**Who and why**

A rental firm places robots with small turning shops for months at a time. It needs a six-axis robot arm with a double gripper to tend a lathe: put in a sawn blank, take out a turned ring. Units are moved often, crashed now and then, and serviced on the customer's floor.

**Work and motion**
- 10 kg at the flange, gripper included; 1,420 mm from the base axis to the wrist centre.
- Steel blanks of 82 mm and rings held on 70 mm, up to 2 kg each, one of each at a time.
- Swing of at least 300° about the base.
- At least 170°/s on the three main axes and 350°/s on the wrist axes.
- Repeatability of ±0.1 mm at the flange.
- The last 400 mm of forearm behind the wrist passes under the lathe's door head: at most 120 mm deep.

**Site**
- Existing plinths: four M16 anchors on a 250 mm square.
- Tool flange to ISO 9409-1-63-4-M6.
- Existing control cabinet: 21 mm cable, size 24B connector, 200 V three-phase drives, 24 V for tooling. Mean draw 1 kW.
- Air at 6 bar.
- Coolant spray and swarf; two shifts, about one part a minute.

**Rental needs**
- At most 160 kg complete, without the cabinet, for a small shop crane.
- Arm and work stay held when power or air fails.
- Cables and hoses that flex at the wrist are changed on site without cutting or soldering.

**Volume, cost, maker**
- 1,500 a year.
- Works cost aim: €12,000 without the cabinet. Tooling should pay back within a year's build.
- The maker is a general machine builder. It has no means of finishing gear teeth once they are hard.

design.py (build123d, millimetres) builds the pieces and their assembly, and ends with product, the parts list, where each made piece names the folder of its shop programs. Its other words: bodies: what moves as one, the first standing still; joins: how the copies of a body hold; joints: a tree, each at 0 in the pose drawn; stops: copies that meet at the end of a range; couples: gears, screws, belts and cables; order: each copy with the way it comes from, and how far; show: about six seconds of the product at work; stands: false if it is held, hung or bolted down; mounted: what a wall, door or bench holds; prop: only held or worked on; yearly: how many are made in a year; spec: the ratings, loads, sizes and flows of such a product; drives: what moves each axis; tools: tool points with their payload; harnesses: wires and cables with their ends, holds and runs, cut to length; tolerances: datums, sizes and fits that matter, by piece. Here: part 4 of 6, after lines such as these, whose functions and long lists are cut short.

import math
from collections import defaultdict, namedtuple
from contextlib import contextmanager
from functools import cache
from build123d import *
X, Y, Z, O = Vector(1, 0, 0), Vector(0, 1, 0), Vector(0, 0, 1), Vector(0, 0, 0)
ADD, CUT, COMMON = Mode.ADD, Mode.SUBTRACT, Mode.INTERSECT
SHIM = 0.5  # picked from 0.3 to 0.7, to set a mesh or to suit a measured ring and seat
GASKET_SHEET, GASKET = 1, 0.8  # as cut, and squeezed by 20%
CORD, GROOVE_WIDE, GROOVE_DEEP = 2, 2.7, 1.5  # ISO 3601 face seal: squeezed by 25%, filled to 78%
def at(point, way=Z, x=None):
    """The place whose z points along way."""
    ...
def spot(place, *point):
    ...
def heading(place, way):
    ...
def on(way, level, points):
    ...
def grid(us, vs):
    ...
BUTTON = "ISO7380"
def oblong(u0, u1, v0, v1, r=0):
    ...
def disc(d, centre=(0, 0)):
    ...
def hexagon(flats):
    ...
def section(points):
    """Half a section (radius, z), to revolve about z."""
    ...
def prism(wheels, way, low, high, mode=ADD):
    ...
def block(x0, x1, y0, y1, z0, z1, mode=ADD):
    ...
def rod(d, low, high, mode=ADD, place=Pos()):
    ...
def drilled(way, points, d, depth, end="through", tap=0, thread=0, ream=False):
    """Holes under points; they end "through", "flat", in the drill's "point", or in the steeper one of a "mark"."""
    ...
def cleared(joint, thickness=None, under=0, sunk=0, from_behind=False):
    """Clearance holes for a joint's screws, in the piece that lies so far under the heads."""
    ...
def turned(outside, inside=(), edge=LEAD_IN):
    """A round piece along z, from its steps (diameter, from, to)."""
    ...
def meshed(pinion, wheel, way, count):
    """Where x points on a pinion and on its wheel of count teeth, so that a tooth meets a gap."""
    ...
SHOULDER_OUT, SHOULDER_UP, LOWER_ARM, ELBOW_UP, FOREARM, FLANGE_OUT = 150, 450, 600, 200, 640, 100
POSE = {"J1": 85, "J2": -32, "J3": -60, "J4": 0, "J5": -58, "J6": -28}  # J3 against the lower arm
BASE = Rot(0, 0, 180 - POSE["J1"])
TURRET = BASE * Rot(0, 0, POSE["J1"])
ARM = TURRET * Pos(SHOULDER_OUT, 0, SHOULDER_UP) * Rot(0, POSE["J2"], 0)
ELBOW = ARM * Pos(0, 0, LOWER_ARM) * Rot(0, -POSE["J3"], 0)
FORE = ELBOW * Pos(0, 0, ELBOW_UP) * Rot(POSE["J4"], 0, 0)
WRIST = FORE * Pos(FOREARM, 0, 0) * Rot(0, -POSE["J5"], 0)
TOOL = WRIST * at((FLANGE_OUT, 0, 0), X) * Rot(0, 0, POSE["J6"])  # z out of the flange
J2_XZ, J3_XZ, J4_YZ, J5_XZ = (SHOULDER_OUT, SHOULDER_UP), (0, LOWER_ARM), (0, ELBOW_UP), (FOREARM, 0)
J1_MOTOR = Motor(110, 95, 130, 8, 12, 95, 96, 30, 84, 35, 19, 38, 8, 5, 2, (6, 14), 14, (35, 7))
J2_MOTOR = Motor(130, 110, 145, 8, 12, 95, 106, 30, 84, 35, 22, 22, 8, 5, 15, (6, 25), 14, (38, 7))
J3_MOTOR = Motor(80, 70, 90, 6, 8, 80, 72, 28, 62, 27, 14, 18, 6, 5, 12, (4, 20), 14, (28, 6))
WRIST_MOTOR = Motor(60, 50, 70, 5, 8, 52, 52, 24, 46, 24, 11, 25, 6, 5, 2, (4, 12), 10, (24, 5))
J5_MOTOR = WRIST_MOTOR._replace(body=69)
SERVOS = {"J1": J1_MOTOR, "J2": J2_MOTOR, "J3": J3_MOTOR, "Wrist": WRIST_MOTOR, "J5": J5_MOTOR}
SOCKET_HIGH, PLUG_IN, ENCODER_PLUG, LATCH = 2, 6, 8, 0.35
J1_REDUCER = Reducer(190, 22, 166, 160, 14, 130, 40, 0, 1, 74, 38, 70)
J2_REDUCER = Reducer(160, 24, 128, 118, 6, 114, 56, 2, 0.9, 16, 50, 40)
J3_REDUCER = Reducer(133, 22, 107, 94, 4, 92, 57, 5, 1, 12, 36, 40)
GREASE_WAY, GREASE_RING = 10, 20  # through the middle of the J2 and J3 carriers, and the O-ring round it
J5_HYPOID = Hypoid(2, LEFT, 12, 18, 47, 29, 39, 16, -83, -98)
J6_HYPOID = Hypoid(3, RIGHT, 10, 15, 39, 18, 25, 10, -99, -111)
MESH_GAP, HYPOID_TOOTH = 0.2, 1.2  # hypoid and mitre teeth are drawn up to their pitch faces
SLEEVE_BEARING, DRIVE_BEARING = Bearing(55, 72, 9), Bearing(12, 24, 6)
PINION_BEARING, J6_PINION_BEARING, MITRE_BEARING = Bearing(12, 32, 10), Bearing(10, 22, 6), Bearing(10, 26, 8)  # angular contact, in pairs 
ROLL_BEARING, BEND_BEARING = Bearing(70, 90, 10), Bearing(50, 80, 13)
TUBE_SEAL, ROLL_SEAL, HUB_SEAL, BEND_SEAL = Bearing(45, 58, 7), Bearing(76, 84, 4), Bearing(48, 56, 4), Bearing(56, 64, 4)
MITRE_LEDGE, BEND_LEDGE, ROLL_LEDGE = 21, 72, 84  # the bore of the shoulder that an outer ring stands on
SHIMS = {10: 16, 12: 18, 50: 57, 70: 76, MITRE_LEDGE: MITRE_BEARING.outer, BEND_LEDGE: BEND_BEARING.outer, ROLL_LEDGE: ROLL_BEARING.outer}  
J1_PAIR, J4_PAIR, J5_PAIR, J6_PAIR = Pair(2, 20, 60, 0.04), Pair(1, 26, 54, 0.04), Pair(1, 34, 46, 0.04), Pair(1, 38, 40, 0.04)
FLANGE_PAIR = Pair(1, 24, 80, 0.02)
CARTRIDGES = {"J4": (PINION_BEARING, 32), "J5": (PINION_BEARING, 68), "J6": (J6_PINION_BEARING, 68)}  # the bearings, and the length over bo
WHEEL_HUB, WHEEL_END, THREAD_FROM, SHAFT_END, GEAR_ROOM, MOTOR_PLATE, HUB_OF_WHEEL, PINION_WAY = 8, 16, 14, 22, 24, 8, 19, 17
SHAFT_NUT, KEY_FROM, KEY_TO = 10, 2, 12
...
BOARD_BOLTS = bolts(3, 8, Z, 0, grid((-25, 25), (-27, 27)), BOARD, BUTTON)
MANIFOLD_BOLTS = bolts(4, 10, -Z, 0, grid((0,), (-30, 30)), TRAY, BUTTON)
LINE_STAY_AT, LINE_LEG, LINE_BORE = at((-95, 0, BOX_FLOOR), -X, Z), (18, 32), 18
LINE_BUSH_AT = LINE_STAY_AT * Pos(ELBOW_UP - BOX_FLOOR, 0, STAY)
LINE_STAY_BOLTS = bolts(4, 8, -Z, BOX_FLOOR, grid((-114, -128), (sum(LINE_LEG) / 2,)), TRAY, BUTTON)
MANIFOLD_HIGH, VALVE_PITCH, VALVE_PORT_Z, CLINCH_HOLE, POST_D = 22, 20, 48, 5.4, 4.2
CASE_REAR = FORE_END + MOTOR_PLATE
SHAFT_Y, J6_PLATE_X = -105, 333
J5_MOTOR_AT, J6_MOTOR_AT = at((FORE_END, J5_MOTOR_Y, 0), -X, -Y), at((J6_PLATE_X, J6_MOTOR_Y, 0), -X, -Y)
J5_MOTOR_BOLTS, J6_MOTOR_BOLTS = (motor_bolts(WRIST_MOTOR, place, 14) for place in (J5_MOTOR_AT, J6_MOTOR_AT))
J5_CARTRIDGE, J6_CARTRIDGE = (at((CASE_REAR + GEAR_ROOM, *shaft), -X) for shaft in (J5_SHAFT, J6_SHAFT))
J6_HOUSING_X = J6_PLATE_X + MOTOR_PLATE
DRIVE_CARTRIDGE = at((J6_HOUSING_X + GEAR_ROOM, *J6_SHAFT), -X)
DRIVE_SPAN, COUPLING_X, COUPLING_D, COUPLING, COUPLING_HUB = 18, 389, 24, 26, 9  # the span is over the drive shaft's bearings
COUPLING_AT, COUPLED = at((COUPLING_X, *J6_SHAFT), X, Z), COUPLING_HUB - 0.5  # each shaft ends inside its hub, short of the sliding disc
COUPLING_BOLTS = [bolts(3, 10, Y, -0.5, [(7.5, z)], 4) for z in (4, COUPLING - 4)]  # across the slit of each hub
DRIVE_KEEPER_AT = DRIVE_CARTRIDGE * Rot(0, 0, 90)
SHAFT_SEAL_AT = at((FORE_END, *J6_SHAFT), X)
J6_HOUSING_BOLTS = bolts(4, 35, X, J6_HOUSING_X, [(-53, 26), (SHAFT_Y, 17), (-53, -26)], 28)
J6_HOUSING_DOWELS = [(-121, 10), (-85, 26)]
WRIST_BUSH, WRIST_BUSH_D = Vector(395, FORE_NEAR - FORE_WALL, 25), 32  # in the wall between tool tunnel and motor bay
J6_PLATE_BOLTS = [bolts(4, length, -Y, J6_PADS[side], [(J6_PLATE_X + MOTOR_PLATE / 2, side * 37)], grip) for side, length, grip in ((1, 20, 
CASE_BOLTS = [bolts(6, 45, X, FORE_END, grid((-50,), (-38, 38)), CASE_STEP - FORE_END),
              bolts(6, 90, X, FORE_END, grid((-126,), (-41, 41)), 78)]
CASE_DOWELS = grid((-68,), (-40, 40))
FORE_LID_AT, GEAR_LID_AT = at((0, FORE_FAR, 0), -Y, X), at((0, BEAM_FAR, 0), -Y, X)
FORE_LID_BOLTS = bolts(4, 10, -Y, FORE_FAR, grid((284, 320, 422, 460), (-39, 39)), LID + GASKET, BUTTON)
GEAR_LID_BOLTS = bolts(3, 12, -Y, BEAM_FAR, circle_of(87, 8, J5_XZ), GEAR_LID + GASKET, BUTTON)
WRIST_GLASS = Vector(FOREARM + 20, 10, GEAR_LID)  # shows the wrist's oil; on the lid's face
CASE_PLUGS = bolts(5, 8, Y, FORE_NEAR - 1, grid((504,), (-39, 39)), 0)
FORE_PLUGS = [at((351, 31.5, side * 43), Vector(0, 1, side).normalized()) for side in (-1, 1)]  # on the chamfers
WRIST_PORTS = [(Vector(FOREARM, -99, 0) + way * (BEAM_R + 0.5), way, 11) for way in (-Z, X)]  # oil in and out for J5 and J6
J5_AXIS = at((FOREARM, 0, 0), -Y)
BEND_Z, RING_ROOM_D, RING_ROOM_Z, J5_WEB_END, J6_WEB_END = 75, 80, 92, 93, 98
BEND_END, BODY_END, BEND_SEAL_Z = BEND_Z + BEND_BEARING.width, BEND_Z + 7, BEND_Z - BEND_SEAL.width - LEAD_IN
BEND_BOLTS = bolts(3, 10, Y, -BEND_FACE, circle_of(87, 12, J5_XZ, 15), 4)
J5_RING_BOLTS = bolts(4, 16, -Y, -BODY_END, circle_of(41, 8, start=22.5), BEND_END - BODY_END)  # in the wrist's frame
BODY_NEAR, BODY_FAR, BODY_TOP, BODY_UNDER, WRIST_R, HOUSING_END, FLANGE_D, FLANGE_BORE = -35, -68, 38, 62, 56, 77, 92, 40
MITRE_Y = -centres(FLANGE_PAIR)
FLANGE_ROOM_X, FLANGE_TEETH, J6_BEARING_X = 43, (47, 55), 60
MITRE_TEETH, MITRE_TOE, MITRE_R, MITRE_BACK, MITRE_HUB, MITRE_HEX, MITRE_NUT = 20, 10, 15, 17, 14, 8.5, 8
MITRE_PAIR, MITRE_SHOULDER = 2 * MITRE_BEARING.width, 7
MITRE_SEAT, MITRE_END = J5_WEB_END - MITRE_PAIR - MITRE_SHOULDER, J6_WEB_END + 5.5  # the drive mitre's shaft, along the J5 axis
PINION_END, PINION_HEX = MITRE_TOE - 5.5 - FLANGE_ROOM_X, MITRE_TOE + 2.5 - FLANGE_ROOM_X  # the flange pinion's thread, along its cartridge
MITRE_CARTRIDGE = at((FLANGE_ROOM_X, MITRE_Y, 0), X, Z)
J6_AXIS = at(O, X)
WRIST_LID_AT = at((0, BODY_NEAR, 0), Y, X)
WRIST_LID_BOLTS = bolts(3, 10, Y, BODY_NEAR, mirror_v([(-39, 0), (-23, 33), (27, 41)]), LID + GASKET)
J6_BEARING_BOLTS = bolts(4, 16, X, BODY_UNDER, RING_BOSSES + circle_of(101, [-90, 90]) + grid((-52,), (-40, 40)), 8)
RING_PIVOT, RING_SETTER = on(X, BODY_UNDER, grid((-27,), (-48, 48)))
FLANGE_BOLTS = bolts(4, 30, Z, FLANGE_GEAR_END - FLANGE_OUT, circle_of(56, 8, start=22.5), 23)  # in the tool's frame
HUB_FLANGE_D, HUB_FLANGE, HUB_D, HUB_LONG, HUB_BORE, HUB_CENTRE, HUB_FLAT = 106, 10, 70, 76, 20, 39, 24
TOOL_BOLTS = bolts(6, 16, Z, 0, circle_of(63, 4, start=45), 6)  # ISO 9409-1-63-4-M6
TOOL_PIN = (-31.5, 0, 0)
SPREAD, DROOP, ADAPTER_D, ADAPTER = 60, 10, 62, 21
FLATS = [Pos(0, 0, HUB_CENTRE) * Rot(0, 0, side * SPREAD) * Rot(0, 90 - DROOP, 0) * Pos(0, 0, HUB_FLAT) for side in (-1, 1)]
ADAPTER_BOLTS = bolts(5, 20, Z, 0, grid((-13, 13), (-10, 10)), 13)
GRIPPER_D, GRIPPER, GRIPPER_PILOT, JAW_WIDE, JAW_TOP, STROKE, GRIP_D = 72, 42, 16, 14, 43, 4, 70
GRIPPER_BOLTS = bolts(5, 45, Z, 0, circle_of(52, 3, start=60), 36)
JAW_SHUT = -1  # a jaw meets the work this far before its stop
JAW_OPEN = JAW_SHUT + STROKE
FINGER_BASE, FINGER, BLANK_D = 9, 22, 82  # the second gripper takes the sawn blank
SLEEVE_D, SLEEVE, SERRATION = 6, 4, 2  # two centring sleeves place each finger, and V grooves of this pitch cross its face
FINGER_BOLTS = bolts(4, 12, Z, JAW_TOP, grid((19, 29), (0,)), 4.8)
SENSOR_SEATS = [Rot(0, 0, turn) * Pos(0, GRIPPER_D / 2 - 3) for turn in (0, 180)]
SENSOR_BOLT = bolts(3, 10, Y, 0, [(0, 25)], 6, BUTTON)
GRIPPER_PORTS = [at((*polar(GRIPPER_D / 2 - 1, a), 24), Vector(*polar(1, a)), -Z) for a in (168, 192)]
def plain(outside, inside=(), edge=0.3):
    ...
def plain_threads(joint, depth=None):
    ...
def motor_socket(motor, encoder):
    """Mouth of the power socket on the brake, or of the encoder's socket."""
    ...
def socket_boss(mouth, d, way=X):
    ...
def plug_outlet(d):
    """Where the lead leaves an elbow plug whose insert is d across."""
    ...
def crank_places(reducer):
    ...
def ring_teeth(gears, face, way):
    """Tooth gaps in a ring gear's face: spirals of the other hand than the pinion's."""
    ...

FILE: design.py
def make_j5_ring_gear():
    """Its hub carries the two bearings of the drive mitre."""
    face, shoulder, (_, seat_d, width) = -SHAFT_Y - J5_HYPOID.d / 2 - MESH_GAP, BEND_END + SHIM, MITRE_BEARING
    with BuildPart() as p:
        turned([(2 * MITRE_R + 1, MITRE_SEAT, BODY_END + 0.5), (BEND_BEARING.bore, BODY_END + 0.5, shoulder), (SHIMS[BEND_BEARING.bore], shoulder, shoulder + 1),
                (BEND_LEDGE - 3, shoulder + 1, J5_WEB_END), (2 * J5_HYPOID.outer, J5_WEB_END, face)],
               [(seat_d, MITRE_SEAT, MITRE_SEAT + width), (MITRE_LEDGE, MITRE_SEAT + width, J5_WEB_END - width), (seat_d, J5_WEB_END - width, J5_WEB_END),
                (2 * J6_HYPOID.outer + 2, J5_WEB_END, J5_WEB_END + 3), (2 * J5_HYPOID.inner, J5_WEB_END + 3, face)], 0.3)
        ring_teeth(J5_HYPOID, face, Z)
        cleared(J5_RING_BOLTS.seen_from(at(O, -Y)), sunk=J5_WEB_END - BEND_END)
    return p.part


def make_j6_ring_gear():
    face, back = -SHAFT_Y - J6_HYPOID.d / 2 - MESH_GAP, J5_WEB_END + SHIM
    with BuildPart() as p:
        turned([(MITRE_HUB, back, back + 0.5), (2 * J6_HYPOID.outer, back + 0.5, face)], edge=0)
        rod(2 * J6_HYPOID.inner, J6_WEB_END, face, CUT)
        ring_teeth(J6_HYPOID, face, Z)
        prism(hexagon(MITRE_HEX), Z, back, J6_WEB_END, CUT)
    return p.part


def mitre_head(apex):
    """Teeth on a 45 degree cone that opens along z."""
    toe, heel, mean = MITRE_TOE - MESH_GAP, MITRE_R - MESH_GAP, (MITRE_TOE + MITRE_R) / 2
    with BuildPart() as head:
        revolve(section([(0, MITRE_TOE), (toe, MITRE_TOE), (heel, MITRE_R), (heel - 1, MITRE_BACK), (0, MITRE_BACK)]), Axis.Z)
        with PolarLocations(mean, MITRE_TEETH), Locations(Pos(0, 0, mean) * Rot(0, 45, 0)):
            Box(3, 1.6, 9, mode=CUT)
    add(Pos(0, 0, apex) * head.part)


def make_mitre_drive_gear():
    with BuildPart() as p:
        mitre_head(-MITRE_Y)
        turned([(MITRE_HUB, MITRE_R - MITRE_Y, MITRE_SEAT - SHIM), (MITRE_BEARING.bore, MITRE_SEAT - SHIM, J5_WEB_END), (MITRE_NUT, J5_WEB_END, MITRE_END)], edge=0.2)
        prism(hexagon(MITRE_HEX), Z, J5_WEB_END - 1, J6_WEB_END - 0.5)
    return p.part


def make_mitre_driven_gear():
    with BuildPart() as p:
        mitre_head(-FLANGE_ROOM_X)
        turned([(MITRE_HUB, MITRE_R - FLANGE_ROOM_X, -MITRE_PAIR - SHIM)], edge=0.2)
        prism(hexagon(MITRE_HEX), Z, PINION_END, 0, CUT)
    return p.part


# ---------------------------------------------------------------- panel fittings, valves and grippers


def lever_pins(y, z, mode=ADD):
    for side in (-1, 1):
        prism(disc(LEVER_PIN, (side * y, z)), X, -LEVER_HALF, LEVER_HALF, mode)


def make_panel_socket():
    with BuildPart() as p:  # rectangular connector, size 24B
        prism(oblong(-21.5, 21.5, -70, 70, 4), Z, 0, 4)
        prism(oblong(-20, 20, -59, 59, 4), Z, 4, 27)
        prism(oblong(-17, 17, -55, 55, 2), Z, -14, 0)
        lever_pins(*LEVER_PIVOT)
        cleared(SOCKET_BOLTS)
    return p.part


def make_locking_lever():
    with BuildPart() as p:
        prism(oblong(-LEVER_HALF, LEVER_HALF, 42, 68, 5), Z, 17, 36)
        block(-21.5, 21.5, 40, 61, 10, 40, CUT)
        for (y, z), mouth in ((LEVER_PIVOT, LEVER_PIN - 2 * LATCH), (LEVER_CATCH, LEVER_PIN)):  # it snaps onto the socket's pins and hooks over the hood's
            lever_pins(y, z, CUT)
            block(-LEVER_HALF, LEVER_HALF, 0, y, z - mouth / 2, z + mouth / 2, CUT)
    return p.part


def make_connector_hood():
    top = GLAND_AT.position.Z
    with BuildPart() as p:
        prism(oblong(-21.5, 21.5, -60, 60, 4), Z, 27, top)
        fillet(p.edges().group_by(Axis.Z)[-1], 2.5)
        lever_pins(*LEVER_CATCH)
        prism(oblong(-18, 18, -56, 56, 2), Z, 27, top - GLAND_THREAD, CUT)
        rod(GLAND_D, -GLAND_THREAD, 0, CUT, GLAND_AT)
    return p.part


def make_hood_gland():
    with BuildPart() as p:
        turned([(GLAND_D, -GLAND_THREAD, 0), (34, 0, 28)], edge=1)
        prism(hexagon(36), Z, 0, 6)
        prism(hexagon(36), Z, 10, 21)
        rod(GLAND_BORE, -GLAND_THREAD, 28, CUT)
    return p.part


def make_wrist_socket():
    """A flange socket with its sealing ring; the clamp at its back holds the wrist harness against twist."""
    half, flange = WRIST_FLANGE / 2, WRIST_SOCKET_BOLTS.grip
    with BuildPart() as p:
        prism(oblong(-half, half, -half, half, 4), Z, 0, flange)
        turned([(16, -WRIST_SOCKET_BACK, -10), (PLUG_WAY - 1, -10, 0)])
        socket_boss(Z * (flange + SOCKET_HIGH), WRIST_PLUG, Z)
        cleared(WRIST_SOCKET_BOLTS)
    return p.part


CELL_SPOTS = grid(*[(-CELL_PITCH / 2, CELL_PITCH / 2)] * 2)


def make_battery_box():
    with BuildPart() as p:
        prism(oblong(-41, 41, -34, 34, 8), Z, 0, 4)
        prism(oblong(-29.5, 29.5, -29.5, 29.5, 13), Z, -CELL, 0)
        drilled(Z, on(Z, 4, CELL_SPOTS), CELL_D + 0.4, CELL, "flat")
        cleared(BATTERY_BOLTS)
    return p.part


def make_battery_cap():
    with BuildPart() as p:
        prism(oblong(-41, 41, -34, 34, 8), Z, 4, BATTERY_BOLTS.grip)
        chamfer(p.edges().group_by(Axis.Z)[-1], 1)
        cleared(BATTERY_BOLTS)
    return p.part


def make_air_inlet():
    with BuildPart() as p:
        turned([(14, -18, 16)])
        prism(hexagon(19), Z, 0, 5)
        rod(6, -18, 16, CUT)
    return p.part


AIR_PORT, VALVE_LEADS = Vector(44, 24, 11), [Vector(64, side * VALVE_PITCH / 2, 38) for side in (-1, 1)]
VALVE_PORTS = [Vector(x, side * VALVE_PITCH / 2, VALVE_PORT_Z + 10) for side in (-1, 1) for x in (0, 16)]


def make_valve_manifold():
    with BuildPart() as p:
        prism(oblong(-20, 32, -36, 36, 2), Z, 0, MANIFOLD_HIGH)
        for side in (-1, 1):
            prism(oblong(-28, 64, side * VALVE_PITCH / 2 - 9, side * VALVE_PITCH / 2 + 9, 2), Z, MANIFOLD_HIGH, VALVE_PORT_Z)
        for port in VALVE_PORTS:
            rod(10, -10, 0, place=Pos(port))
        rod(13, -12, 0, place=at(AIR_PORT, X))
        drilled(Z, VALVE_PORTS, 4, 8, "flat")
        drilled(X, [AIR_PORT], 6, 10, "flat")
        plain_threads(MANIFOLD_BOLTS)
    return p.part


def make_board_post():
    return plain([(POST_D, 0, TRAY + BOARD_POST)], [(3, 0, TRAY + BOARD_POST)], 0)


def jaw_guide(start, end, play, mode):
    """The T of a master jaw, or its slot."""
    block(start, end, -JAW_WIDE / 2 - play, JAW_WIDE / 2 + play, GRIPPER - 10, JAW_TOP, mode)
    block(start, end, -JAW_WIDE / 2 - 2 - play, JAW_WIDE / 2 + 2 + play, GRIPPER - 10 - play, GRIPPER - 5 + play, mode)


def make_gripper_body():
    with BuildPart() as slot:
        jaw_guide(11, GRIPPER_D, 0.03, ADD)
        block(20 + JAW_SHUT - 0.02, 26 + JAW_OPEN + 0.02, -3.2, 3.2, GRIPPER - 15, GRIPPER - 9)
    with BuildPart() as p:
        turned([(GRIPPER_D, 0, GRIPPER)], edge=1.5)
        rod(GRIPPER_PILOT, 0, 4, CUT)
        with PolarLocations(0, 3):
            add(slot.part, mode=CUT)
        cleared(GRIPPER_BOLTS, sunk=GRIPPER - GRIPPER_BOLTS.grip)
        for port in GRIPPER_PORTS:
            rod(11, 0, 3, CUT, port)
            rod(5, -5, 0, CUT, port)
        for groove in SENSOR_SEATS:
            with Locations(groove):
                block(-3.1, 3.1, 0, 5, 0, GRIPPER - 12, CUT)
            plain_threads(SENSOR_BOLT.seen_from(groove.inverse()))
    return p.part


def make_master_jaw():
    with BuildPart() as p:
        jaw_guide(13, GRIPPER_D / 2, 0, ADD)
        block(20, 26, -3, 3, GRIPPER - 14.5, GRIPPER - 9)
        plain_threads(FINGER_BOLTS)
        drilled(Z, FINGER_BOLTS.below(FINGER_BOLTS.grip), SLEEVE_D, SLEEVE / 2, "flat")
    return p.part


def make_elbow_fitting():
    with BuildPart() as p:
        turned([(5, -4, 0), (8, 0, 17)])
        prism(hexagon(8.5), Z, 0, 4)
        prism(disc(9, (0, 12)), X, 0, 14)
        prism(disc(4, (0, 12)), X, 6, 14, CUT)
    return p.part


def make_jaw_sensor():
    with BuildPart() as p:
        prism(oblong(-3, 3, 0, SENSOR_BOLT.grip, 0.5), Z, 6, GRIPPER - 12)
        cleared(SENSOR_BOLT)
    return p.part


# ---------------------------------------------------------------- fitting: where each copy sits, on which body, and at which step
# Screws and shaft nuts get thread locker; plugs, and screws that open into a gear room, get thread sealant; neither is drawn
# The J5 and J6 plates, the retainers, hubs and bearing housing lie metal on metal, on flange sealant that is not drawn
# A shim behind each hypoid pinion, ring gear and mitre sets its contact and backlash
# The outer rings of the crossed rollers and of the flange pinion are measured, and each gets the shim that gives its retainer the nip

PLACES, BODIES, JOINS, ORDER, SCREWS = defaultdict(list), defaultdict(list), [], [], {}


class Link(namedtuple("Link", "body frame")):
    """A body, and the frame in which places and ways are given."""

    def on(self, body):
        return Link(body, self.frame)

    def within(self, place):
        return Link(self.body, self.frame * place)

    def copy(self, piece, place=Pos()):
        PLACES[piece].append(self.frame * place)
        BODIES[self.body].append(f"{piece}-{len(PLACES[piece])}")
        return BODIES[self.body][-1]

    def step(self, copies, way, travel):
        ORDER.append({"put": copies, "from": heading(self.frame, way), "travel": travel})

    def put(self, piece, way=Z, travel=60, places=(Pos(),), **joins):
        copies = [self.copy(piece, place) for place in places]
        self.step(copies, way, travel)
        JOINS.extend([copy, other, how] for copy in copies for how, other in joins.items())
        return copies[0]

    def lead(self, piece, place, *moves, **joins):
        """Comes in by these moves, listed from its place outward."""
        copy = self.put(piece, places=[place], **joins)
        ORDER[-1] = {"put": [copy], "path": [heading(self.frame, move) for move in moves]}
        return copy

    def shim(self, bore, z, way=Z):
        self.put(f"Shim {bore}x{SHIMS[bore]}", way, 60, [Pos(0, 0, z)])

    def screw(self, *joints):
        for joint in joints:
            piece = f"{'Button' if joint.kind == BUTTON else 'Cap'} screw M{joint.size}x{joint.length}"
            SCREWS[piece] = f"{joint.kind} M{joint.size}x{joint.length}"
            self.put(piece, joint.way, joint.length + 5, [at(head, joint.way) for head in joint.heads])

    def bearing(self, name, z, way, inner_body, shaft=None):
        """Both rings, the outer on this body; the inner is pressed onto shaft, or clamped."""
        inner, outer = self.on(inner_body).copy(f"{name} inner ring", Pos(0, 0, z)), self.copy(f"{name} outer ring", Pos(0, 0, z))
        self.step([inner, outer], way, 80)
        if shaft:
            JOINS.append([inner, shaft, "press"])  # a k5 seat is drawn at size

    @contextmanager
    def aside(self, name, *moves):
        """What is put inside is built on the bench, and then comes in by these moves, listed from its place outward."""
        first = len(ORDER)
        yield
        ORDER[first:] = [{"group": name, "steps": ORDER[first:]}]
        if len(moves) == 1:
            self.step([f"@{name}"], moves[0].normalized(), moves[0].length)
        else:
            ORDER.append({"put": [f"@{name}"], "path": [heading(self.frame, move) for move in moves]})


base, turret, arm, elbow, fore, wrist, tool = (Link(*pair) for pair in (
    ("base", BASE), ("turret", TURRET), ("lower arm", ARM), ("elbow", ELBOW), ("forearm", FORE), ("wrist", WRIST), ("flange", TOOL)))
MOTORS, SOCKETS = {}, {}


def clocked(place, x):
    return at(place.position, heading(place, Z), x)


def fit_o_ring(link, bore, way=Z):
    """In the groove under z = 0."""
    link.put(f"O-ring {bore}x{CORD}", way, 25, [Pos(0, 0, -GROOVE_DEEP / 2)])


def fit_port_plugs(link, ports):
    for mouth, way, _ in ports:
        link.put("Port plug", way, 12, [at(mouth, way)])


def fit_motor(link, axis, name, place, pinion, joint, x=None, travel=70, sockets=(0, 0)):
    """A motor with its pinion; brake and encoder are turned so that their sockets face the harness."""
    frame, rotor = link.within(place), link.within(clocked(place, x) if x else place).on(f"{axis} rotor")
    rear = [frame.within(Rot(0, 0, turn)) for turn in sockets]
    screw, washer = draw_screw(SERVOS[name]), {J1_MOTOR.shaft_d: "End washer", WRIST_MOTOR.shaft_d: "Small end washer"}.get(SERVOS[name].shaft_d)
    fit_o_ring(frame, SERVOS[name].pilot)
    with frame.aside(f"{axis} motor", Z * travel):
        MOTORS[axis] = [frame.copy(f"{name} motor stator"), rotor.copy(f"{name} motor rotor")]
        SOCKETS[axis] = {kind: (part, part.copy(f"{name} motor {piece}")) for part, kind, piece in zip(rear, ("power", "encoder"), ("brake", "encoder"))}
        frame.step([*MOTORS[axis], frame.copy(f"{name} motor seal"), *[copy for _, copy in SOCKETS[axis].values()]], Z, 10)
        rotor.put(pinion, -Z)
        if washer:
            rotor.put(washer, -Z, places=[Pos(screw.heads[0])])
        rotor.screw(screw)
    link.screw(joint)


def fit_reducer(axis, reducer, case, carrier, way):
    inside = [carrier.copy(f"{axis} reducer crank", place) for place in crank_places(reducer)]
    inside += [carrier.copy(f"{axis} {which} cycloid disc") for which in ("first", "second")]
    case.step([case.copy(f"{axis} reducer case"), carrier.copy(f"{axis} reducer carrier"), *inside], way, 130)


def fit_hypoid_pinion(link, axis, place, x, travel):
    """The pinion with its shim, two bearings and their spacers; gives the link that turns with it."""
    (bearing, length), body = CARTRIDGES[axis], f"{axis} pinion"
    name, spacers = "Pinion bearing" if bearing is PINION_BEARING else "J6 pinion bearing", bearing.width - length
    fixed, turning = link.within(place), link.within(clocked(place, x)).on(body)
    with fixed.aside(f"{body} cartridge", Z * travel):
        shaft = turning.put(f"{axis} hypoid pinion")
        turning.shim(bearing.bore, -length - SHIM)
        fixed.bearing(name, -length, Z, body, shaft)
        turning.put(f"{axis} inner spacer", places=[Pos(0, 0, spacers)], travel=80)
        fixed.put(f"{axis} outer spacer", places=[Pos(0, 0, spacers)], travel=80)
        fixed.bearing(name, -bearing.width, Z, body, shaft)
        if axis == "J6":
            turning.shim(bearing.bore, 0)
            turning.put(f"Shaft nut M{SHAFT_NUT}", Z, 120, [Pos(0, 0, SHIM)])
        else:
            turning.put("Key", X, 10)
    return turning


def fit_wheel(turning, wheel):
    turning.put(wheel)
    turning.put(f"Shaft nut M{SHAFT_NUT}", places=[Pos(0, 0, WHEEL_END)])


def fit_stops(link, way, points, housing):
    for point in points:
        stop = link.within(at(point, way))
        with stop.aside(f"stop {len(PLACES['Stop pin']) + 1}", Z * (STOP_SEAT + 5)):
            pin = stop.put("Stop pin")
            stop.put("Stop buffer", -Z, 45, press=pin)
        JOINS.append([pin, housing, "press"])


def fit_hub_bolts(joint, outlet):
    arm.put(f"Hub screw M{joint.size}", joint.way, joint.length + 5, [at(head, joint.way) for head in joint.heads])
    fit_port_plugs(arm, [(outlet, -Y, 0)])


def fit_dowels(link, way, points, housing, length=DOWEL):
    link.put(f"Dowel {DOWEL_D}x{length}", way, 20, [at(p - way * DOWEL_SEAT, way) for p in points], press=housing)  # m6 in H7, drawn at size


def fit_lid(link, gasket, lid, place, joint):
    link.within(place * Pos(0, 0, (GASKET - GASKET_SHEET) / 2)).put(gasket, travel=20)
    link.within(place * Pos(0, 0, GASKET)).put(lid, travel=20)
    link.screw(joint)


# Base and J1
base.put("Base")
base.put("Foot washer", places=[Pos(p) for p in FOOT_BOLTS.below(3)])
base.put("Anchor bolt", places=[Pos(head) for head in FOOT_BOLTS.heads])
base.put("Sealing plug", X, 10, [at(hole - X * 3, X) for hole in CLAMPING_HOLES], press="Base-1")
fit_stops(base, Z, [J1_STOP], "Base-1")
base.put("Cable tube")
base.put(f"O-ring {TUBE_RING_D}x{CORD}", Z, 120, [Pos(0, 0, CARRIER_Z - GROOVE_DEEP / 2)])
fit_o_ring(base.within(Pos(J1_RISER)), RISER_RING)
fit_port_plugs(base, [J1_INLET])
fit_reducer("J1", J1_REDUCER, turret.within(J1_REDUCER_AT), base.within(J1_REDUCER_AT), -Z)
base.screw(CARRIER_BOLTS)
fit_o_ring(turret.within(J1_REDUCER_AT), J1_REDUCER.pilot, -Z)
J1_MESH = meshed(J1_MOTOR_AT.position, O, Z, J1_PAIR.wheel)
sleeve = turret.within(at(O, Z, J1_MESH[1])).on("J1 sleeve")
with sleeve.aside("J1 sleeve", Z * 90):
    sleeve.put("J1 input sleeve")
    sleeve.put("Centre gear", places=[Pos(0, 0, CENTRE_GEAR_Z)])
    sleeve.screw(CENTRE_BOLTS)
    base.bearing("Sleeve bearing", SLEEVE_Z, -Z, "J1 sleeve", "J1 input sleeve-1")
    turret.bearing("Sleeve bearing", GEAR_CEILING, Z, "J1 sleeve", "J1 input sleeve-1")
with turret.aside("turret", Z * 130):
    turret.put("Turret")
    turret.put("Tube seal", -Z, 120, [at((0, 0, GEAR_CEILING + SLEEVE_BEARING.width + 1 + TUBE_SEAL.width), -Z)], press="Turret-1")
turret.screw(TURRET_BOLTS)
JOINS += [["Sleeve bearing outer ring-1", "J1 reducer carrier-1", "glue"], ["Sleeve bearing outer ring-2", "Turret-1", "glue"]]
turret.put("Grease plug", Y, 20, [at(J1_PLUG, Y)])
turret.put("Grease plug", Z, 20, [Pos(J1_VENT)])
fit_port_plugs(turret, [J2_INLET])
turret.put("Lifting eye", Z, 20, [Pos(eye) * Rot(0, 0, turn) for eye, turn in zip(EYES, (20, 65))])
fit_motor(turret, "J1", "J1", J1_MOTOR_AT, "J1 pinion", J1_MOTOR_BOLTS, J1_MESH[0])

# J2 and the lower arm
fit_o_ring(turret.within(J2_REDUCER_AT), J2_REDUCER.pilot)
fit_reducer("J2", J2_REDUCER, turret.within(J2_REDUCER_AT), arm.within(at((0, WALL_FAR, 0), -Y)), Z)
turret.screw(J2_CASE_BOLTS)
fit_stops(turret, -Y, J2_STOPS, "Turret-1")
with arm.aside("lower arm", Y * -60):
    arm.put("Lower arm")
    for face in ((0, HUB2_Y, 0), (0, HUB3_Y, LOWER_ARM)):
        fit_o_ring(arm.within(at(face, Y)), GREASE_RING)
fit_hub_bolts(HUB2_BOLTS, J2_OUTLET)
fit_motor(turret, "J2", "J2", J2_MOTOR_AT, "J2 input gear", J2_MOTOR_BOLTS)

# The elbow with J4 and the forearm, built aside and hung on the lower arm
roll, hub = elbow.within(J4_AXIS), fore.within(J6_AXIS)
J4_MESH = meshed(J4_MOTOR_XY, J4_PINION_XY, Z, J4_PAIR.wheel)
with elbow.aside("upper arm", Y * 80):
    elbow.put("Elbow housing")
    roll.shim(ROLL_LEDGE, J4_BEARING_X - SHIM)
    roll.bearing("Roll bearing", J4_BEARING_X, Z, "forearm")
    with roll.aside("J4 retainer", Z * 30):
        roll.put("J4 bearing retainer")
        roll.put("Roll seal", -Z, 20, [at((0, 0, NOSE - RETAINER + 8), -Z)], press="J4 bearing retainer-1")
    elbow.screw(RETAINER_BOLTS)
    with fore.aside("forearm", X * 60):
        fore.put("Forearm")
        hub.put("J4 seal sleeve", -Z, 25, press="Forearm-1")
    with hub.aside("J4 hub", Z * -110):
        hub.put("J4 hub")
        hub.put("J4 ring gear", -Z)
        elbow.on("forearm").screw(J4_RING_BOLTS)
        hub.shim(ROLL_BEARING.bore, J4_BEARING_X - SHIM)
    fore.screw(ROOT_BOLTS)
    with roll.aside("J4 seal plate", Z * -60):
        roll.put("J4 seal plate")
        roll.put("Hub seal", Z, 20, [Pos(0, 0, CHAMBER_END - HUB_SEAL.width)], press="J4 seal plate-1")
    elbow.screw(SEAL_PLATE_BOLTS)
    j4_pinion = fit_hypoid_pinion(elbow, "J4", J4_CARTRIDGE, J4_MESH[1], 110)
    elbow.within(J4_CARTRIDGE).put("Pinion keeper")
    elbow.within(J4_CARTRIDGE).screw(THRUST_BOLTS)
    fit_wheel(j4_pinion, "J4 spur wheel")
    fit_dowels(elbow, -Z, on(Z, GEARBOX_UNDER, J4_PLATE_DOWELS), "Elbow housing-1")
    with elbow.aside("J4 plate", Z * -30):
        elbow.put("J4 motor plate")
        elbow.put("J4 plate O-ring", Z, 20, [Pos(0, 0, GEARBOX_UNDER - GROOVE_DEEP / 2)])
    elbow.screw(J4_PLATE_BOLTS)
    fit_motor(elbow, "J4", "Wrist", J4_MOTOR_AT, "J4 motor pinion", J4_MOTOR_BOLTS, J4_MESH[0], sockets=(12, 20))
    elbow.screw(J4_THROUGH_BOLTS)
    elbow.put("Sight glass", Y, 20, [at(SIGHT_GLASS, Y)])
    elbow.put("Oil plug", Y, 20, [at(CHAMBER_PLUG, Y)])
    elbow.put("Oil plug", -Y, 20, [at(J4_FILLER, -Y)])
    elbow.put("Oil plug", -Z, 20, [at(J4_DRAIN, -Z)])
    elbow.put("Grease nipple", Y, 20, [at(J3_NIPPLE, Y)])
    fit_port_plugs(elbow, J3_PORTS)
    fit_o_ring(elbow.within(J3_REDUCER_AT), J3_REDUCER.pilot)
    fit_reducer("J3", J3_REDUCER, elbow.within(J3_REDUCER_AT), arm.within(at((0, ELBOW_FAR, LOWER_ARM), -Y)), Z)
    elbow.screw(J3_CASE_BOLTS)
    fit_stops(elbow, -Y, J3_STOPS, "Elbow housing-1")
    fit_motor(elbow, "J3", "J3", J3_MOTOR_AT, "J3 input gear", J3_MOTOR_BOLTS, travel=150)
fit_hub_bolts(HUB3_BOLTS, J3_OUTLET)

# The J6 drive goes in through the forearm's side
J6_MESH = meshed(J6_MOTOR_AT.position, DRIVE_CARTRIDGE.position, X, J6_PAIR.wheel)
drive, drive_shaft = fore.within(DRIVE_CARTRIDGE), fore.within(clocked(DRIVE_CARTRIDGE, J6_MESH[1])).on("J6 pinion")
coupling = fore.within(COUPLING_AT).on("J6 pinion")
with fore.aside("J6 drive", Y * -0.5, X * 44, Y * -120):
    fore.put("J6 gear housing")
    with drive.aside("J6 drive shaft", Z * 70):
        drive_shaft.put("J6 drive shaft")
        drive.bearing("Drive bearing", -DRIVE_SPAN, -Z, "J6 pinion", "J6 drive shaft-1")
        drive.bearing("Drive bearing", -DRIVE_BEARING.width, Z, "J6 pinion", "J6 drive shaft-1")
        drive_shaft.put("Key", X, 10)
    fore.within(DRIVE_KEEPER_AT).put("Bearing keeper")
    fore.within(DRIVE_KEEPER_AT).screw(KEEPER_BOLTS)
    fit_wheel(drive_shaft, "Wrist spur wheel")
    fit_dowels(fore, -X, on(X, J6_HOUSING_X, J6_HOUSING_DOWELS), "J6 gear housing-1")
    fore.put("J6 motor plate", -X)
    fore.screw(J6_HOUSING_BOLTS)
    fit_motor(fore, "J6", "Wrist", J6_MOTOR_AT, "Wrist motor pinion", J6_MOTOR_BOLTS, J6_MESH[0], sockets=(0, 60))
    coupling.put("J6 coupling", travel=20, clamp="J6 drive shaft-1")
    coupling.screw(COUPLING_BOLTS[0])
fore.screw(*J6_PLATE_BOLTS)

# The wrist unit
bend, swing = fore.within(J5_AXIS), wrist.within(at(O, -Y))
J5_MESH = meshed(J5_MOTOR_AT.position, J5_CARTRIDGE.position, X, J5_PAIR.wheel)
FLANGE_MESH = Y.rotate(Axis.X, (180 - POSE["J6"] * FLANGE_PAIR.wheel) / FLANGE_PAIR.pinion)
FLANGE_PINION_AT = clocked(MITRE_CARTRIDGE, FLANGE_MESH)
mitre, flange_pinion, j6_ring = wrist.within(MITRE_CARTRIDGE), wrist.within(FLANGE_PINION_AT).on("flange pinion"), swing.on("J6 ring")

with fore.aside("wrist unit", X * 130):
    fore.put("Wrist gear case")
    bend.shim(BEND_LEDGE, BEND_END, -Z)
    bend.bearing("Bend bearing", BEND_Z, -Z, "wrist")
    with bend.aside("J5 retainer", Z * -60):
        bend.put("J5 bearing retainer")
        bend.put("Bend seal", Z, 20, [Pos(0, 0, BEND_SEAL_Z)], press="J5 bearing retainer-1")
    fore.screw(BEND_BOLTS)
    with wrist.aside("wrist body", Y * 60):
        wrist.put("Wrist body")
        swing.put("J5 seal sleeve", Z, 20, press="Wrist body-1")
        mitre.shim(MITRE_LEDGE, -MITRE_PAIR - SHIM)
        with mitre.aside("flange pinion", Z * 70):
            flange_pinion.put("Flange pinion")
            mitre.put("Bearing keeper", -Z)
            for z in (-MITRE_BEARING.width, -MITRE_PAIR):
                mitre.bearing("Mitre bearing", z, -Z, "flange pinion", "Flange pinion-1")
            flange_pinion.shim(MITRE_BEARING.bore, -MITRE_PAIR - SHIM, -Z)
        mitre.screw(KEEPER_BOLTS)
        wrist.on("flange pinion").lead("Mitre driven gear", FLANGE_PINION_AT, X * -23, Y * 40)
        wrist.on("flange pinion").lead(f"Shaft nut M{MITRE_NUT}", FLANGE_PINION_AT * at((0, 0, MITRE_TOE - FLANGE_ROOM_X), -Z), X * -7, Y * 40)
        wrist.put("Hub seal", X, 40, [at((FLANGE_ROOM_X - HUB_SEAL.width, 0, 0), X)], press="Wrist body-1")
        fit_dowels(wrist, X, [RING_PIVOT], "Wrist body-1")
        wrist.put("Eccentric pin", X, 20, [at(RING_SETTER, X, Z)], glue="Wrist body-1")  # turned before its retaining compound sets
        with wrist.aside("flange", X * 60):
            wrist.put("J6 bearing housing")
            wrist.put("Roll seal", -X, 20, [at((HOUSING_END - 2, 0, 0), -X)], press="J6 bearing housing-1")
            wrist.within(J6_AXIS).shim(ROLL_LEDGE, J6_BEARING_X + ROLL_BEARING.width, -Z)
            wrist.within(J6_AXIS).bearing("Roll bearing", J6_BEARING_X, -Z, "flange")
            tool.put("Flange gear", -Z, places=[Pos(0, 0, -FLANGE_OUT)])
            tool.put("Tool flange")
            tool.screw(FLANGE_BOLTS)
        wrist.screw(J6_BEARING_BOLTS)
    with swing.aside("J5 ring", Z * 60):
        swing.put("J5 ring gear")
        with swing.aside("mitre shaft", Z * -40):
            j6_ring.put("Mitre drive gear")
            j6_ring.shim(MITRE_BEARING.bore, MITRE_SEAT - SHIM)
            swing.bearing("Mitre bearing", MITRE_SEAT, Z, "J6 ring", "Mitre drive gear-1")
            j6_ring.put("Mitre spacer", places=[Pos(0, 0, MITRE_SEAT + MITRE_BEARING.width)])
        swing.bearing("Mitre bearing", J5_WEB_END - MITRE_BEARING.width, Z, "J6 ring", "Mitre drive gear-1")
        swing.shim(BEND_BEARING.bore, BEND_END, -Z)
    wrist.screw(J5_RING_BOLTS)
    j6_ring.shim(MITRE_BEARING.bore, J5_WEB_END)
    j6_ring.put("J6 ring gear")
    j6_ring.put(f"Shaft nut M{MITRE_NUT}", places=[Pos(0, 0, J6_WEB_END)])
    fit_lid(wrist, "Wrist gasket", "Wrist cover", WRIST_LID_AT, WRIST_LID_BOLTS)
    fit_hypoid_pinion(fore, "J6", J6_CARTRIDGE, J6_MESH[1], 150)
    j5_pinion = fit_hypoid_pinion(fore, "J5", J5_CARTRIDGE, J5_MESH[1], 150)
    for place, keeper, joint in ((J6_CARTRIDGE, "J6 pinion keeper", J6_KEEPER_BOLTS), (J5_CARTRIDGE, "Pinion keeper", THRUST_BOLTS)):
        fore.within(place).put(keeper, travel=125)
        fore.within(place).screw(joint)
    fit_wheel(j5_pinion, "J5 spur wheel")
    fit_dowels(fore, -X, on(X, CASE_REAR, CASE_DOWELS), "Wrist gear case-1", 2 * DOWEL)
    with fore.aside("J5 plate", X * -100):
        fore.put("J5 motor plate")
        fore.put("Shaft seal", -X, 20, [SHAFT_SEAL_AT], press="J5 motor plate-1")
    fit_port_plugs(fore, WRIST_PORTS)
    fit_motor(fore, "J5", "J5", J5_MOTOR_AT, "J5 motor pinion", J5_MOTOR_BOLTS, J5_MESH[0], sockets=(42, 15))
fore.screw(*CASE_BOLTS, CASE_PLUGS)
coupling.screw(COUPLING_BOLTS[1])  # through the forearm's side
JOINS.append(["J6 coupling-1", "J6 hypoid pinion-1", "clamp"])
for place in FORE_PLUGS:
    fore.within(place).put("Forearm plug", travel=12)
fit_lid(fore, "Gear cover gasket", "Gear cover", GEAR_LID_AT, GEAR_LID_BOLTS)
fore.within(GEAR_LID_AT).put("Sight glass", Z, 20, [Pos(WRIST_GLASS + Z * GASKET)])

# Double gripper
tool.put("Dowel 6x12", Z, 20, [Pos(TOOL_PIN) * Pos(0, 0, -6)], press="Tool flange-1")
tool.put("Gripper hub")
tool.screw(TOOL_BOLTS)
tool.put("Hub bush", Z, 30, [Pos(0, 0, HUB_LONG)], press="Gripper hub-1")
GRIPPERS = [flat * Pos(0, 0, ADAPTER) for flat in FLATS]
SENSORS = [place * groove for place, groove in zip(GRIPPERS, SENSOR_SEATS)]
JAWS = {}
for number, (flat, place, sensor) in enumerate(zip(FLATS, GRIPPERS, SENSORS), 1):
    tool.within(flat).put("Gripper adapter")
    tool.within(flat).screw(ADAPTER_BOLTS)
    gripper = tool.within(place)
    jaws = [gripper.within(Rot(0, 0, 120 * k)).on(f"gripper {number} jaw {k + 1}") for k in range(3)]
    housing = gripper.copy("Gripper body")
    JAWS.update({jaw.body: (jaw.frame, housing, jaw.copy("Master jaw")) for jaw in jaws})
    gripper.step([housing, *[JAWS[jaw.body][2] for jaw in jaws]], Z, 30)
    gripper.screw(GRIPPER_BOLTS)
    for jaw in jaws:
        jaw.put("Centring sleeve", Z, 15, [Pos(p) for p in FINGER_BOLTS.below(FINGER_BOLTS.grip + SLEEVE / 2)])
        jaw.put(("Gripper finger", "Blank finger")[number - 1])
        jaw.screw(FINGER_BOLTS)
    for port in GRIPPER_PORTS:
        gripper.within(port).put("Air elbow", travel=10)
    tool.within(sensor).put("Jaw sensor", Y, 8)
    tool.within(sensor).screw(SENSOR_BOLT)
tool.within(GRIPPERS[0]).on("gripper 1 jaw 1").put("Workpiece", places=[Pos(0, 0, JAW_TOP + FINGER_BASE)])

# The robot's harness is led in through the base's window and laid in the open clamps
base.put("Panel gasket", -X, 20, [PANEL_AT * Pos(0, 0, -(GASKET + GASKET_SHEET) / 2)])
turret.put("Cover stay", places=[STAY_AT])
turret.screw(STAY_BOLTS)
elbow.put("Elbow clamp bracket", -Y, 20, [ELBOW_BRACKET_AT])
elbow.screw(ELBOW_BRACKET_BOLTS)
turret.within(DECK_CLAMP).put("Main cable clamp", travel=20)
elbow.within(ELBOW_CLAMP).put("Arm cable clamp", travel=20)
arm.put("Arm cable clamp", -Y, 20, ARM_CLAMPS)

# Then the clamps are shut, the wrist harness is drawn through J4, plugs first, its slit bush is pushed home, and the motors are plugged in
turret.screw(DECK_CLAMP_BOLTS)
elbow.screw(clamp_bolts(ELBOW_CLAMP, 50))
wrist_socket = elbow.within(WRIST_SOCKET_AT)
wrist_plug = wrist_socket.within(Pos(0, 0, WRIST_SOCKET_BOLTS.grip + SOCKET_HIGH))
wrist_socket.put("Wrist socket", travel=25)
wrist_socket.screw(WRIST_SOCKET_BOLTS)
wrist_plug.put("Wrist harness plug", travel=15, snap="Wrist socket-1")
fore.put("Wrist cable bush", -Y, 6, [at(WRIST_BUSH, -Y)], press="Forearm-1")
PLUGS = {}
PLUG_WAYS = {"J4 power": [Z * -90], "J6 encoder": [Vector(28, -24, -12), X * 25, Y * -50], "J6 power": [Vector(18, -12, 0), Y * -40]}
for axis, motor, link, outlets in (("J1", J1_MOTOR, turret, {"power": -Y, "encoder": -Y}), ("J2", J2_MOTOR, turret, {"power": -Z, "encoder": -Z}),
                                   ("J3", J3_MOTOR, elbow, {"power": -Z, "encoder": -Z}), ("J4", WRIST_MOTOR, elbow, {"power": X, "encoder": X}),
                                   ("J5", J5_MOTOR, fore, {"power": -X, "encoder": X}), ("J6", WRIST_MOTOR, fore, {"encoder": X, "power": Z})):
    for kind, outlet in outlets.items():
        (part, on_motor), d = SOCKETS[axis][kind], motor.plug if kind == "power" else ENCODER_PLUG
        seen = link.frame.inverse() * part.frame
        outlet = heading(seen.inverse(), outlet)
        place = seen * at(motor_socket(motor, kind == "encoder"), X, Vector(0, outlet.Y, outlet.Z))
        piece = {ENCODER_PLUG: "Encoder plug", WRIST_MOTOR.plug: "Wrist power plug", J1_MOTOR.plug: "Power plug"}[d]
        plug = link.lead(piece, place, heading(place, Z) * (PLUG_IN + 0.5), *PLUG_WAYS.get(f"{axis} {kind}", []), snap=on_motor)
        PLUGS[f"{axis} {kind}"] = (link.within(place), on_motor, plug, d)

# The panel is wired outside the base, on the harness's free turn, and goes in last
base.screw(BASE_EARTH)
with base.aside("panel", X * -220):
    panel = base.within(PANEL_AT)
    panel.put("Connector plate")
    base.within(SOCKET_AT).put("Panel socket")
    base.within(SOCKET_AT).screw(SOCKET_BOLTS)
    battery = base.within(BATTERY_AT)
    battery.put("Battery box")
    battery.put("Backup cell", places=[Pos(*uv, 4 - CELL) for uv in CELL_SPOTS])
    battery.put("Battery cap")
    battery.screw(BATTERY_BOLTS)
    base.within(AIR_AT).put("Air inlet")
    base.within(AIR_AT).put("Air inlet nut", -Z, 20, [Pos(0, 0, -PANEL - 4)])
    panel.screw(EARTH_BOLT)
    panel.put("Earth nut", -Z, 20, [at((*EARTH_UV, -1), -Z)])
    base.put("Base clamp bracket", X, 30, [BASE_BRACKET_AT])
    base.screw(BASE_BRACKET_BOLTS)
    base.within(BASE_CLAMP).put("Main cable clamp", travel=20)
    base.screw(clamp_bolts(BASE_CLAMP, 50))
base.screw(PANEL_BOLTS)
socket = base.within(SOCKET_AT)
socket.put("Connector hood", Z, 40)
for turn in (0, 180):
    socket.within(Rot(0, 0, turn)).put("Locking lever", Y, 25, snap="Panel socket-1")
socket.put("Hood gland", Z, 15, [GLAND_AT * Rot(0, 0, 30)])

# Covers and valve box
arm.screw(ARM_EARTH)
arm.put("Harness guard", -Y, 50, [GUARD_AT])
arm.screw(*ARM_CLAMP_BOLTS)
fit_lid(fore, "Forearm gasket", "Forearm cover", FORE_LID_AT, FORE_LID_BOLTS)
fit_lid(elbow, "Elbow lid gasket", "Elbow lid", ELBOW_LID_AT, ELBOW_LID_BOLTS)
elbow.put("Lid grommet", -X, 15, [ELBOW_LID_AT * Pos(*J4_YZ, GASKET + LID)], snap="Elbow lid-1")
turret.put("Turret cover", Y, 200)
turret.screw(COVER_EARS, COVER_SCREW)
elbow.put("J3 motor cover", Y, 160)
elbow.screw(J3_COVER_EARS)
elbow.put("J4 motor cover", Y, 120, [J4_COVER_AT])
elbow.screw(J4_COVER_BOLTS, J4_FRONT_BOLTS)
elbow.put("Loop grommet", Y, 20, [at((LOOP_GROMMET[0], ELBOW_NEAR + THIN, LOOP_GROMMET[1]), Y)], snap="J4 motor cover-1")
with elbow.aside("valve box", Z * 30):
    elbow.put("Valve box tray", places=[TRAY_AT])
    for joint in HOOD_BOLTS:
        elbow.put("Clinch nut", -joint.way, 10, [at(p, -joint.way) for p in joint.below(THIN + TRAY)], press="Valve box tray-1")
    elbow.put("Box grommet", Z, 20, [at((*BOX_INLET, BOX_FLOOR))], snap="Valve box tray-1")
    elbow.put("Line grommet", X, 15, [at((BOX_FRONT, *J4_YZ), X)], snap="Valve box tray-1")
    elbow.within(MANIFOLD_AT).put("Valve manifold")
    elbow.within(MANIFOLD_AT).screw(MANIFOLD_BOLTS)
    elbow.put("Tool line stay", Z, 20, [LINE_STAY_AT])
    elbow.screw(LINE_STAY_BOLTS)
    elbow.put("Stay bush", -X, 10, [LINE_BUSH_AT], press="Tool line stay-1")
    board = elbow.within(BOARD_AT)
    board.put("Board post", -Z, 20, [Pos(p) for p in BOARD_BOLTS.below(BOARD + BOARD_POST + TRAY)], press="Valve box tray-1")
    board.put("Valve board")
    board.screw(BOARD_BOLTS)
elbow.screw(TRAY_BOLTS)
BOX_FIXED = ORDER[-1]["put"][-1]
elbow.put("Valve box hood", Z, 140, [HOOD_AT])
elbow.screw(*HOOD_BOLTS)


# ---------------------------------------------------------------- wiring
# Amplifiers, contactors and the stop circuit are in the controller's cabinet; all lines end at the base's connector.
# 200 V three-phase, one amplifier for each motor: J1 6 A, J2 7 A, J3 4 A, J5 2.7 A, J4 and J6 1.5 A; wires U, V, W and earth.
# 90 V brake supply, 0.3 A for each brake, cut by the stop circuit; two wires in each motor's power plug.
# 5 V from the axis card, 0.15 A for each encoder, and 6 V from the four cells; one screened cable each, with a data pair.
# Each screen's drain wire has a pin of its own at both ends, and is bonded to the panel's earth screw.
# Each harness is finished and tested on the bench. The wrist harness, which twists in J4, parts from the robot's at the elbow and is renewed alone.
# Panel, base and lower arm each have an earth lead of their own from the connector; the other links are earthed by their motors.
# Power and encoder plugs are sealed, and of different sizes. Outside the castings the wires run in a closed, oil-proof sleeve.
# 24 V, 0.5 A from the controller to the valve board: outputs RO1 and RO2 drive the valves, inputs RI1 and RI2 read the jaws.
# Air at 6 bar from the base's inlet to the manifold, and four hoses on to the grippers, which close when their valve has no current,
# and stay closed by their springs when the air fails.


def way(link, *points):
    return [spot(link.frame, *point) for point in points]


def end(link, copy, by, point, out, **more):
    ways = {key: heading(link.frame, value) if isinstance(value, Vector) else value for key, value in more.items()}
    return {"on": copy, "by": by, "at": spot(link.frame, point), "out": heading(link.frame, out), **ways}


def hold(link, point, along, **how):
    return {**how, "at": spot(link.frame, point), "along": heading(link.frame, along)}


def clamp(link, place, copy):
    return hold(link.within(place), Z * CLAMP_HIGH / 2, X, by=copy)


def motor_end(plug, on_motor, copy, d):
    ways, amps, area = {ENCODER_PLUG: (8, 2, 0.25), WRIST_MOTOR.plug: (6, 7, 0.35), J1_MOTOR.plug: (6, 12, 1)}[d]
    return end(plug, on_motor, f"push-pull {ways}", plug_outlet(d), X, row=Y, drawn=copy, after=copy, amps=amps, mm2=area,
               keyed="by the shell's size; each branch reaches only its own motor")


def motor_wires(axis, start, finish):
    """start and finish are each an end, and the number of its pins that come before these."""
    gauge, amps = AXES[axis]
    cores = [("U", f"{gauge} PTFE 600 V red", amps), ("V", f"{gauge} PTFE 600 V white", amps), ("W", f"{gauge} PTFE 600 V black", amps),
             ("PE", f"{gauge} PTFE 600 V green-yellow", 0), ("BK+", "AWG24 PTFE yellow", 0.3), ("BK-", "AWG24 PTFE blue", 0.3)]
    return [[f"{axis} {net}", *[f"{name}.{before + pin}" for name, before in (start, finish)], size, load] for pin, (net, size, load) in enumerate(cores, 1)]


def encoder_cable(axis, start, finish):
    """start and finish are each an end, the number of its pins that come before these, and the pin of the screen's drain wire."""
    cores = [("+5V", "red", 0.15), ("0V", "black", 0.15), (f"{axis} SD", "white", 0.01), (f"{axis} XSD", "brown", 0.01), ("+6V", "orange", 0.001), ("0VB", "grey", 0.001)]
    return {"kind": "7x0.14 screened twisted-pair robot cable", "d": 4.2, "from": start[0], "to": finish[0],
            "cores": [*[[net, str(start[1] + pin), str(finish[1] + pin), colour, load] for pin, (net, colour, load) in enumerate(cores, 1)],
                      ["PE", str(start[2]), str(finish[2]), "green", 0]]}


def motor_lines(starts, finishes):
    """The wires and the cables of each axis in starts."""
    return ([wire for axis, (power, _) in starts.items() for wire in motor_wires(axis, power, finishes[axis][0])],
            [encoder_cable(axis, encoder, finishes[axis][1]) for axis, (_, encoder) in starts.items()])


def backup_wires(net, pole, splice, colour):
    """From one pole of the cells to a splice, and on to the pin of each encoder's cable."""
    ends = [f"cells.{pole}", *[f"panel.{12 * number + 10 + pole}" for number in range(len(AXES))]]
    return [[net, f"{splice}.1", pin, f"AWG24 {colour}", 0.01] for pin in ends]


AXES = {"J1": ("AWG18", 6), "J2": ("AWG18", 7), "J3": ("AWG20", 4), "J4": ("AWG24", 1.5), "J5": ("AWG22", 2.7), "J6": ("AWG24", 1.5)}
SCREEN_PIN = 81
AT_PANEL = {axis: (("panel", 12 * k), ("panel", 12 * k + 6, SCREEN_PIN + k)) for k, axis in enumerate(AXES)}
AT_ELBOW = {axis: (("wrist", 6 * k), ("wrist", 12 + 7 * k, 19 + 7 * k)) for k, axis in enumerate(("J5", "J6"))}
AT_MOTOR = {axis: ((f"{axis} power", 0), (f"{axis} encoder", 0, 7)) for axis in AXES}
(ROBOT_WIRES, ROBOT_CABLES), (WRIST_WIRES, WRIST_CABLES) = motor_lines(AT_PANEL, AT_MOTOR | AT_ELBOW), motor_lines(AT_ELBOW, AT_MOTOR)
TOOL_LINES = [("+24V", "red", 0.5), ("GND", "black", 0.5), ("RO1", "white", 0.05), ("RO2", "brown", 0.05), ("RI1", "green", 0.01), ("RI2", "yellow", 0.01)]

ROBOT_HARNESS = {
    "name": "Robot", "after": "Arm cable clamp-3",
    "ends": {
        "panel": end(socket, "Connector plate-1", "heavy-duty 108", (0, 0, -14), -Z, drawn="Panel socket-1", amps=10),
        "cells": end(battery, "Battery box-1", "solder", (0, 0, -CELL), -Z, row=X, pitch=8),
        "plus splice": hold(base, (-58, 20, 78), Vector(0.3, -1, -0.1).normalized(), by="splice"),
        "minus splice": hold(base, (-62, -24, 78), Vector(-0.2, -1, 0.2).normalized(), by="splice"),
        "screen splice": hold(base, (-92, -34, 168), Vector(1, -0.3, -0.3).normalized(), by="splice"),
        "earth": end(panel, "Connector plate-1", "ring M5", (*EARTH_UV, 0), Y, row=-Z),
        "base earth": end(base, "Base-1", "ring M5", BASE_EARTH.below(BASE_EARTH.grip)[0], -Z, row=-X),
        "arm earth": end(arm, "Lower arm-1", "ring M5", ARM_EARTH.below(ARM_EARTH.grip)[0], -Z, row=-Y),
        "air in": end(base.within(AIR_AT), "Air inlet-1", "fitting", (0, 0, -18), -Z),
        **{name: motor_end(*plug) for name, plug in PLUGS.items() if name[:2] not in AT_ELBOW},
        "wrist": end(wrist_plug, "Wrist socket-1", "push-pull 26", plug_outlet(WRIST_PLUG), X, row=Y, drawn="Wrist harness plug-1",
                     after="Wrist harness plug-1", amps=5, mm2=0.35),
        "board": {"board": "Valve board-1", "ref": "J1", "fitted_in_place": True, "after": BOX_FIXED},
        "air out": end(elbow.within(MANIFOLD_AT), "Valve manifold-1", "fitting", AIR_PORT, X, after=BOX_FIXED),
    },
    "holds": {
        "panel fork": hold(base, (-30, -42, 135), X),
        "J2 fork": hold(turret, (-10, 146, 451), X),
        "base": {**clamp(base, BASE_CLAMP, "Main cable clamp-2"), "after": "@panel"},
        "deck": clamp(turret, DECK_CLAMP, "Main cable clamp-1"),
        "stay": hold(turret.within(STAY_AT), (62, 0, STAY + 6), X, tie="Cover stay-1"),
        "arm low": clamp(arm, ARM_CLAMPS[0], "Arm cable clamp-2"),
        "arm high": clamp(arm, ARM_CLAMPS[1], "Arm cable clamp-3"),
        "elbow": clamp(elbow, ELBOW_CLAMP, "Arm cable clamp-1"),
        "J4 fork": hold(elbow, (122, -88, 70), -Z),
        "J3 fork": hold(elbow, (145, -15, 30), Y),
        "loop": hold(elbow, (LOOP_GROMMET[0], ELBOW_NEAR + 2, LOOP_GROMMET[1]), Y, by="Loop grommet-1", after="Loop grommet-1"),
        "box": hold(elbow, (*BOX_INLET, BOX_FLOOR), Z, by="Box grommet-1", after=BOX_FIXED),
    },
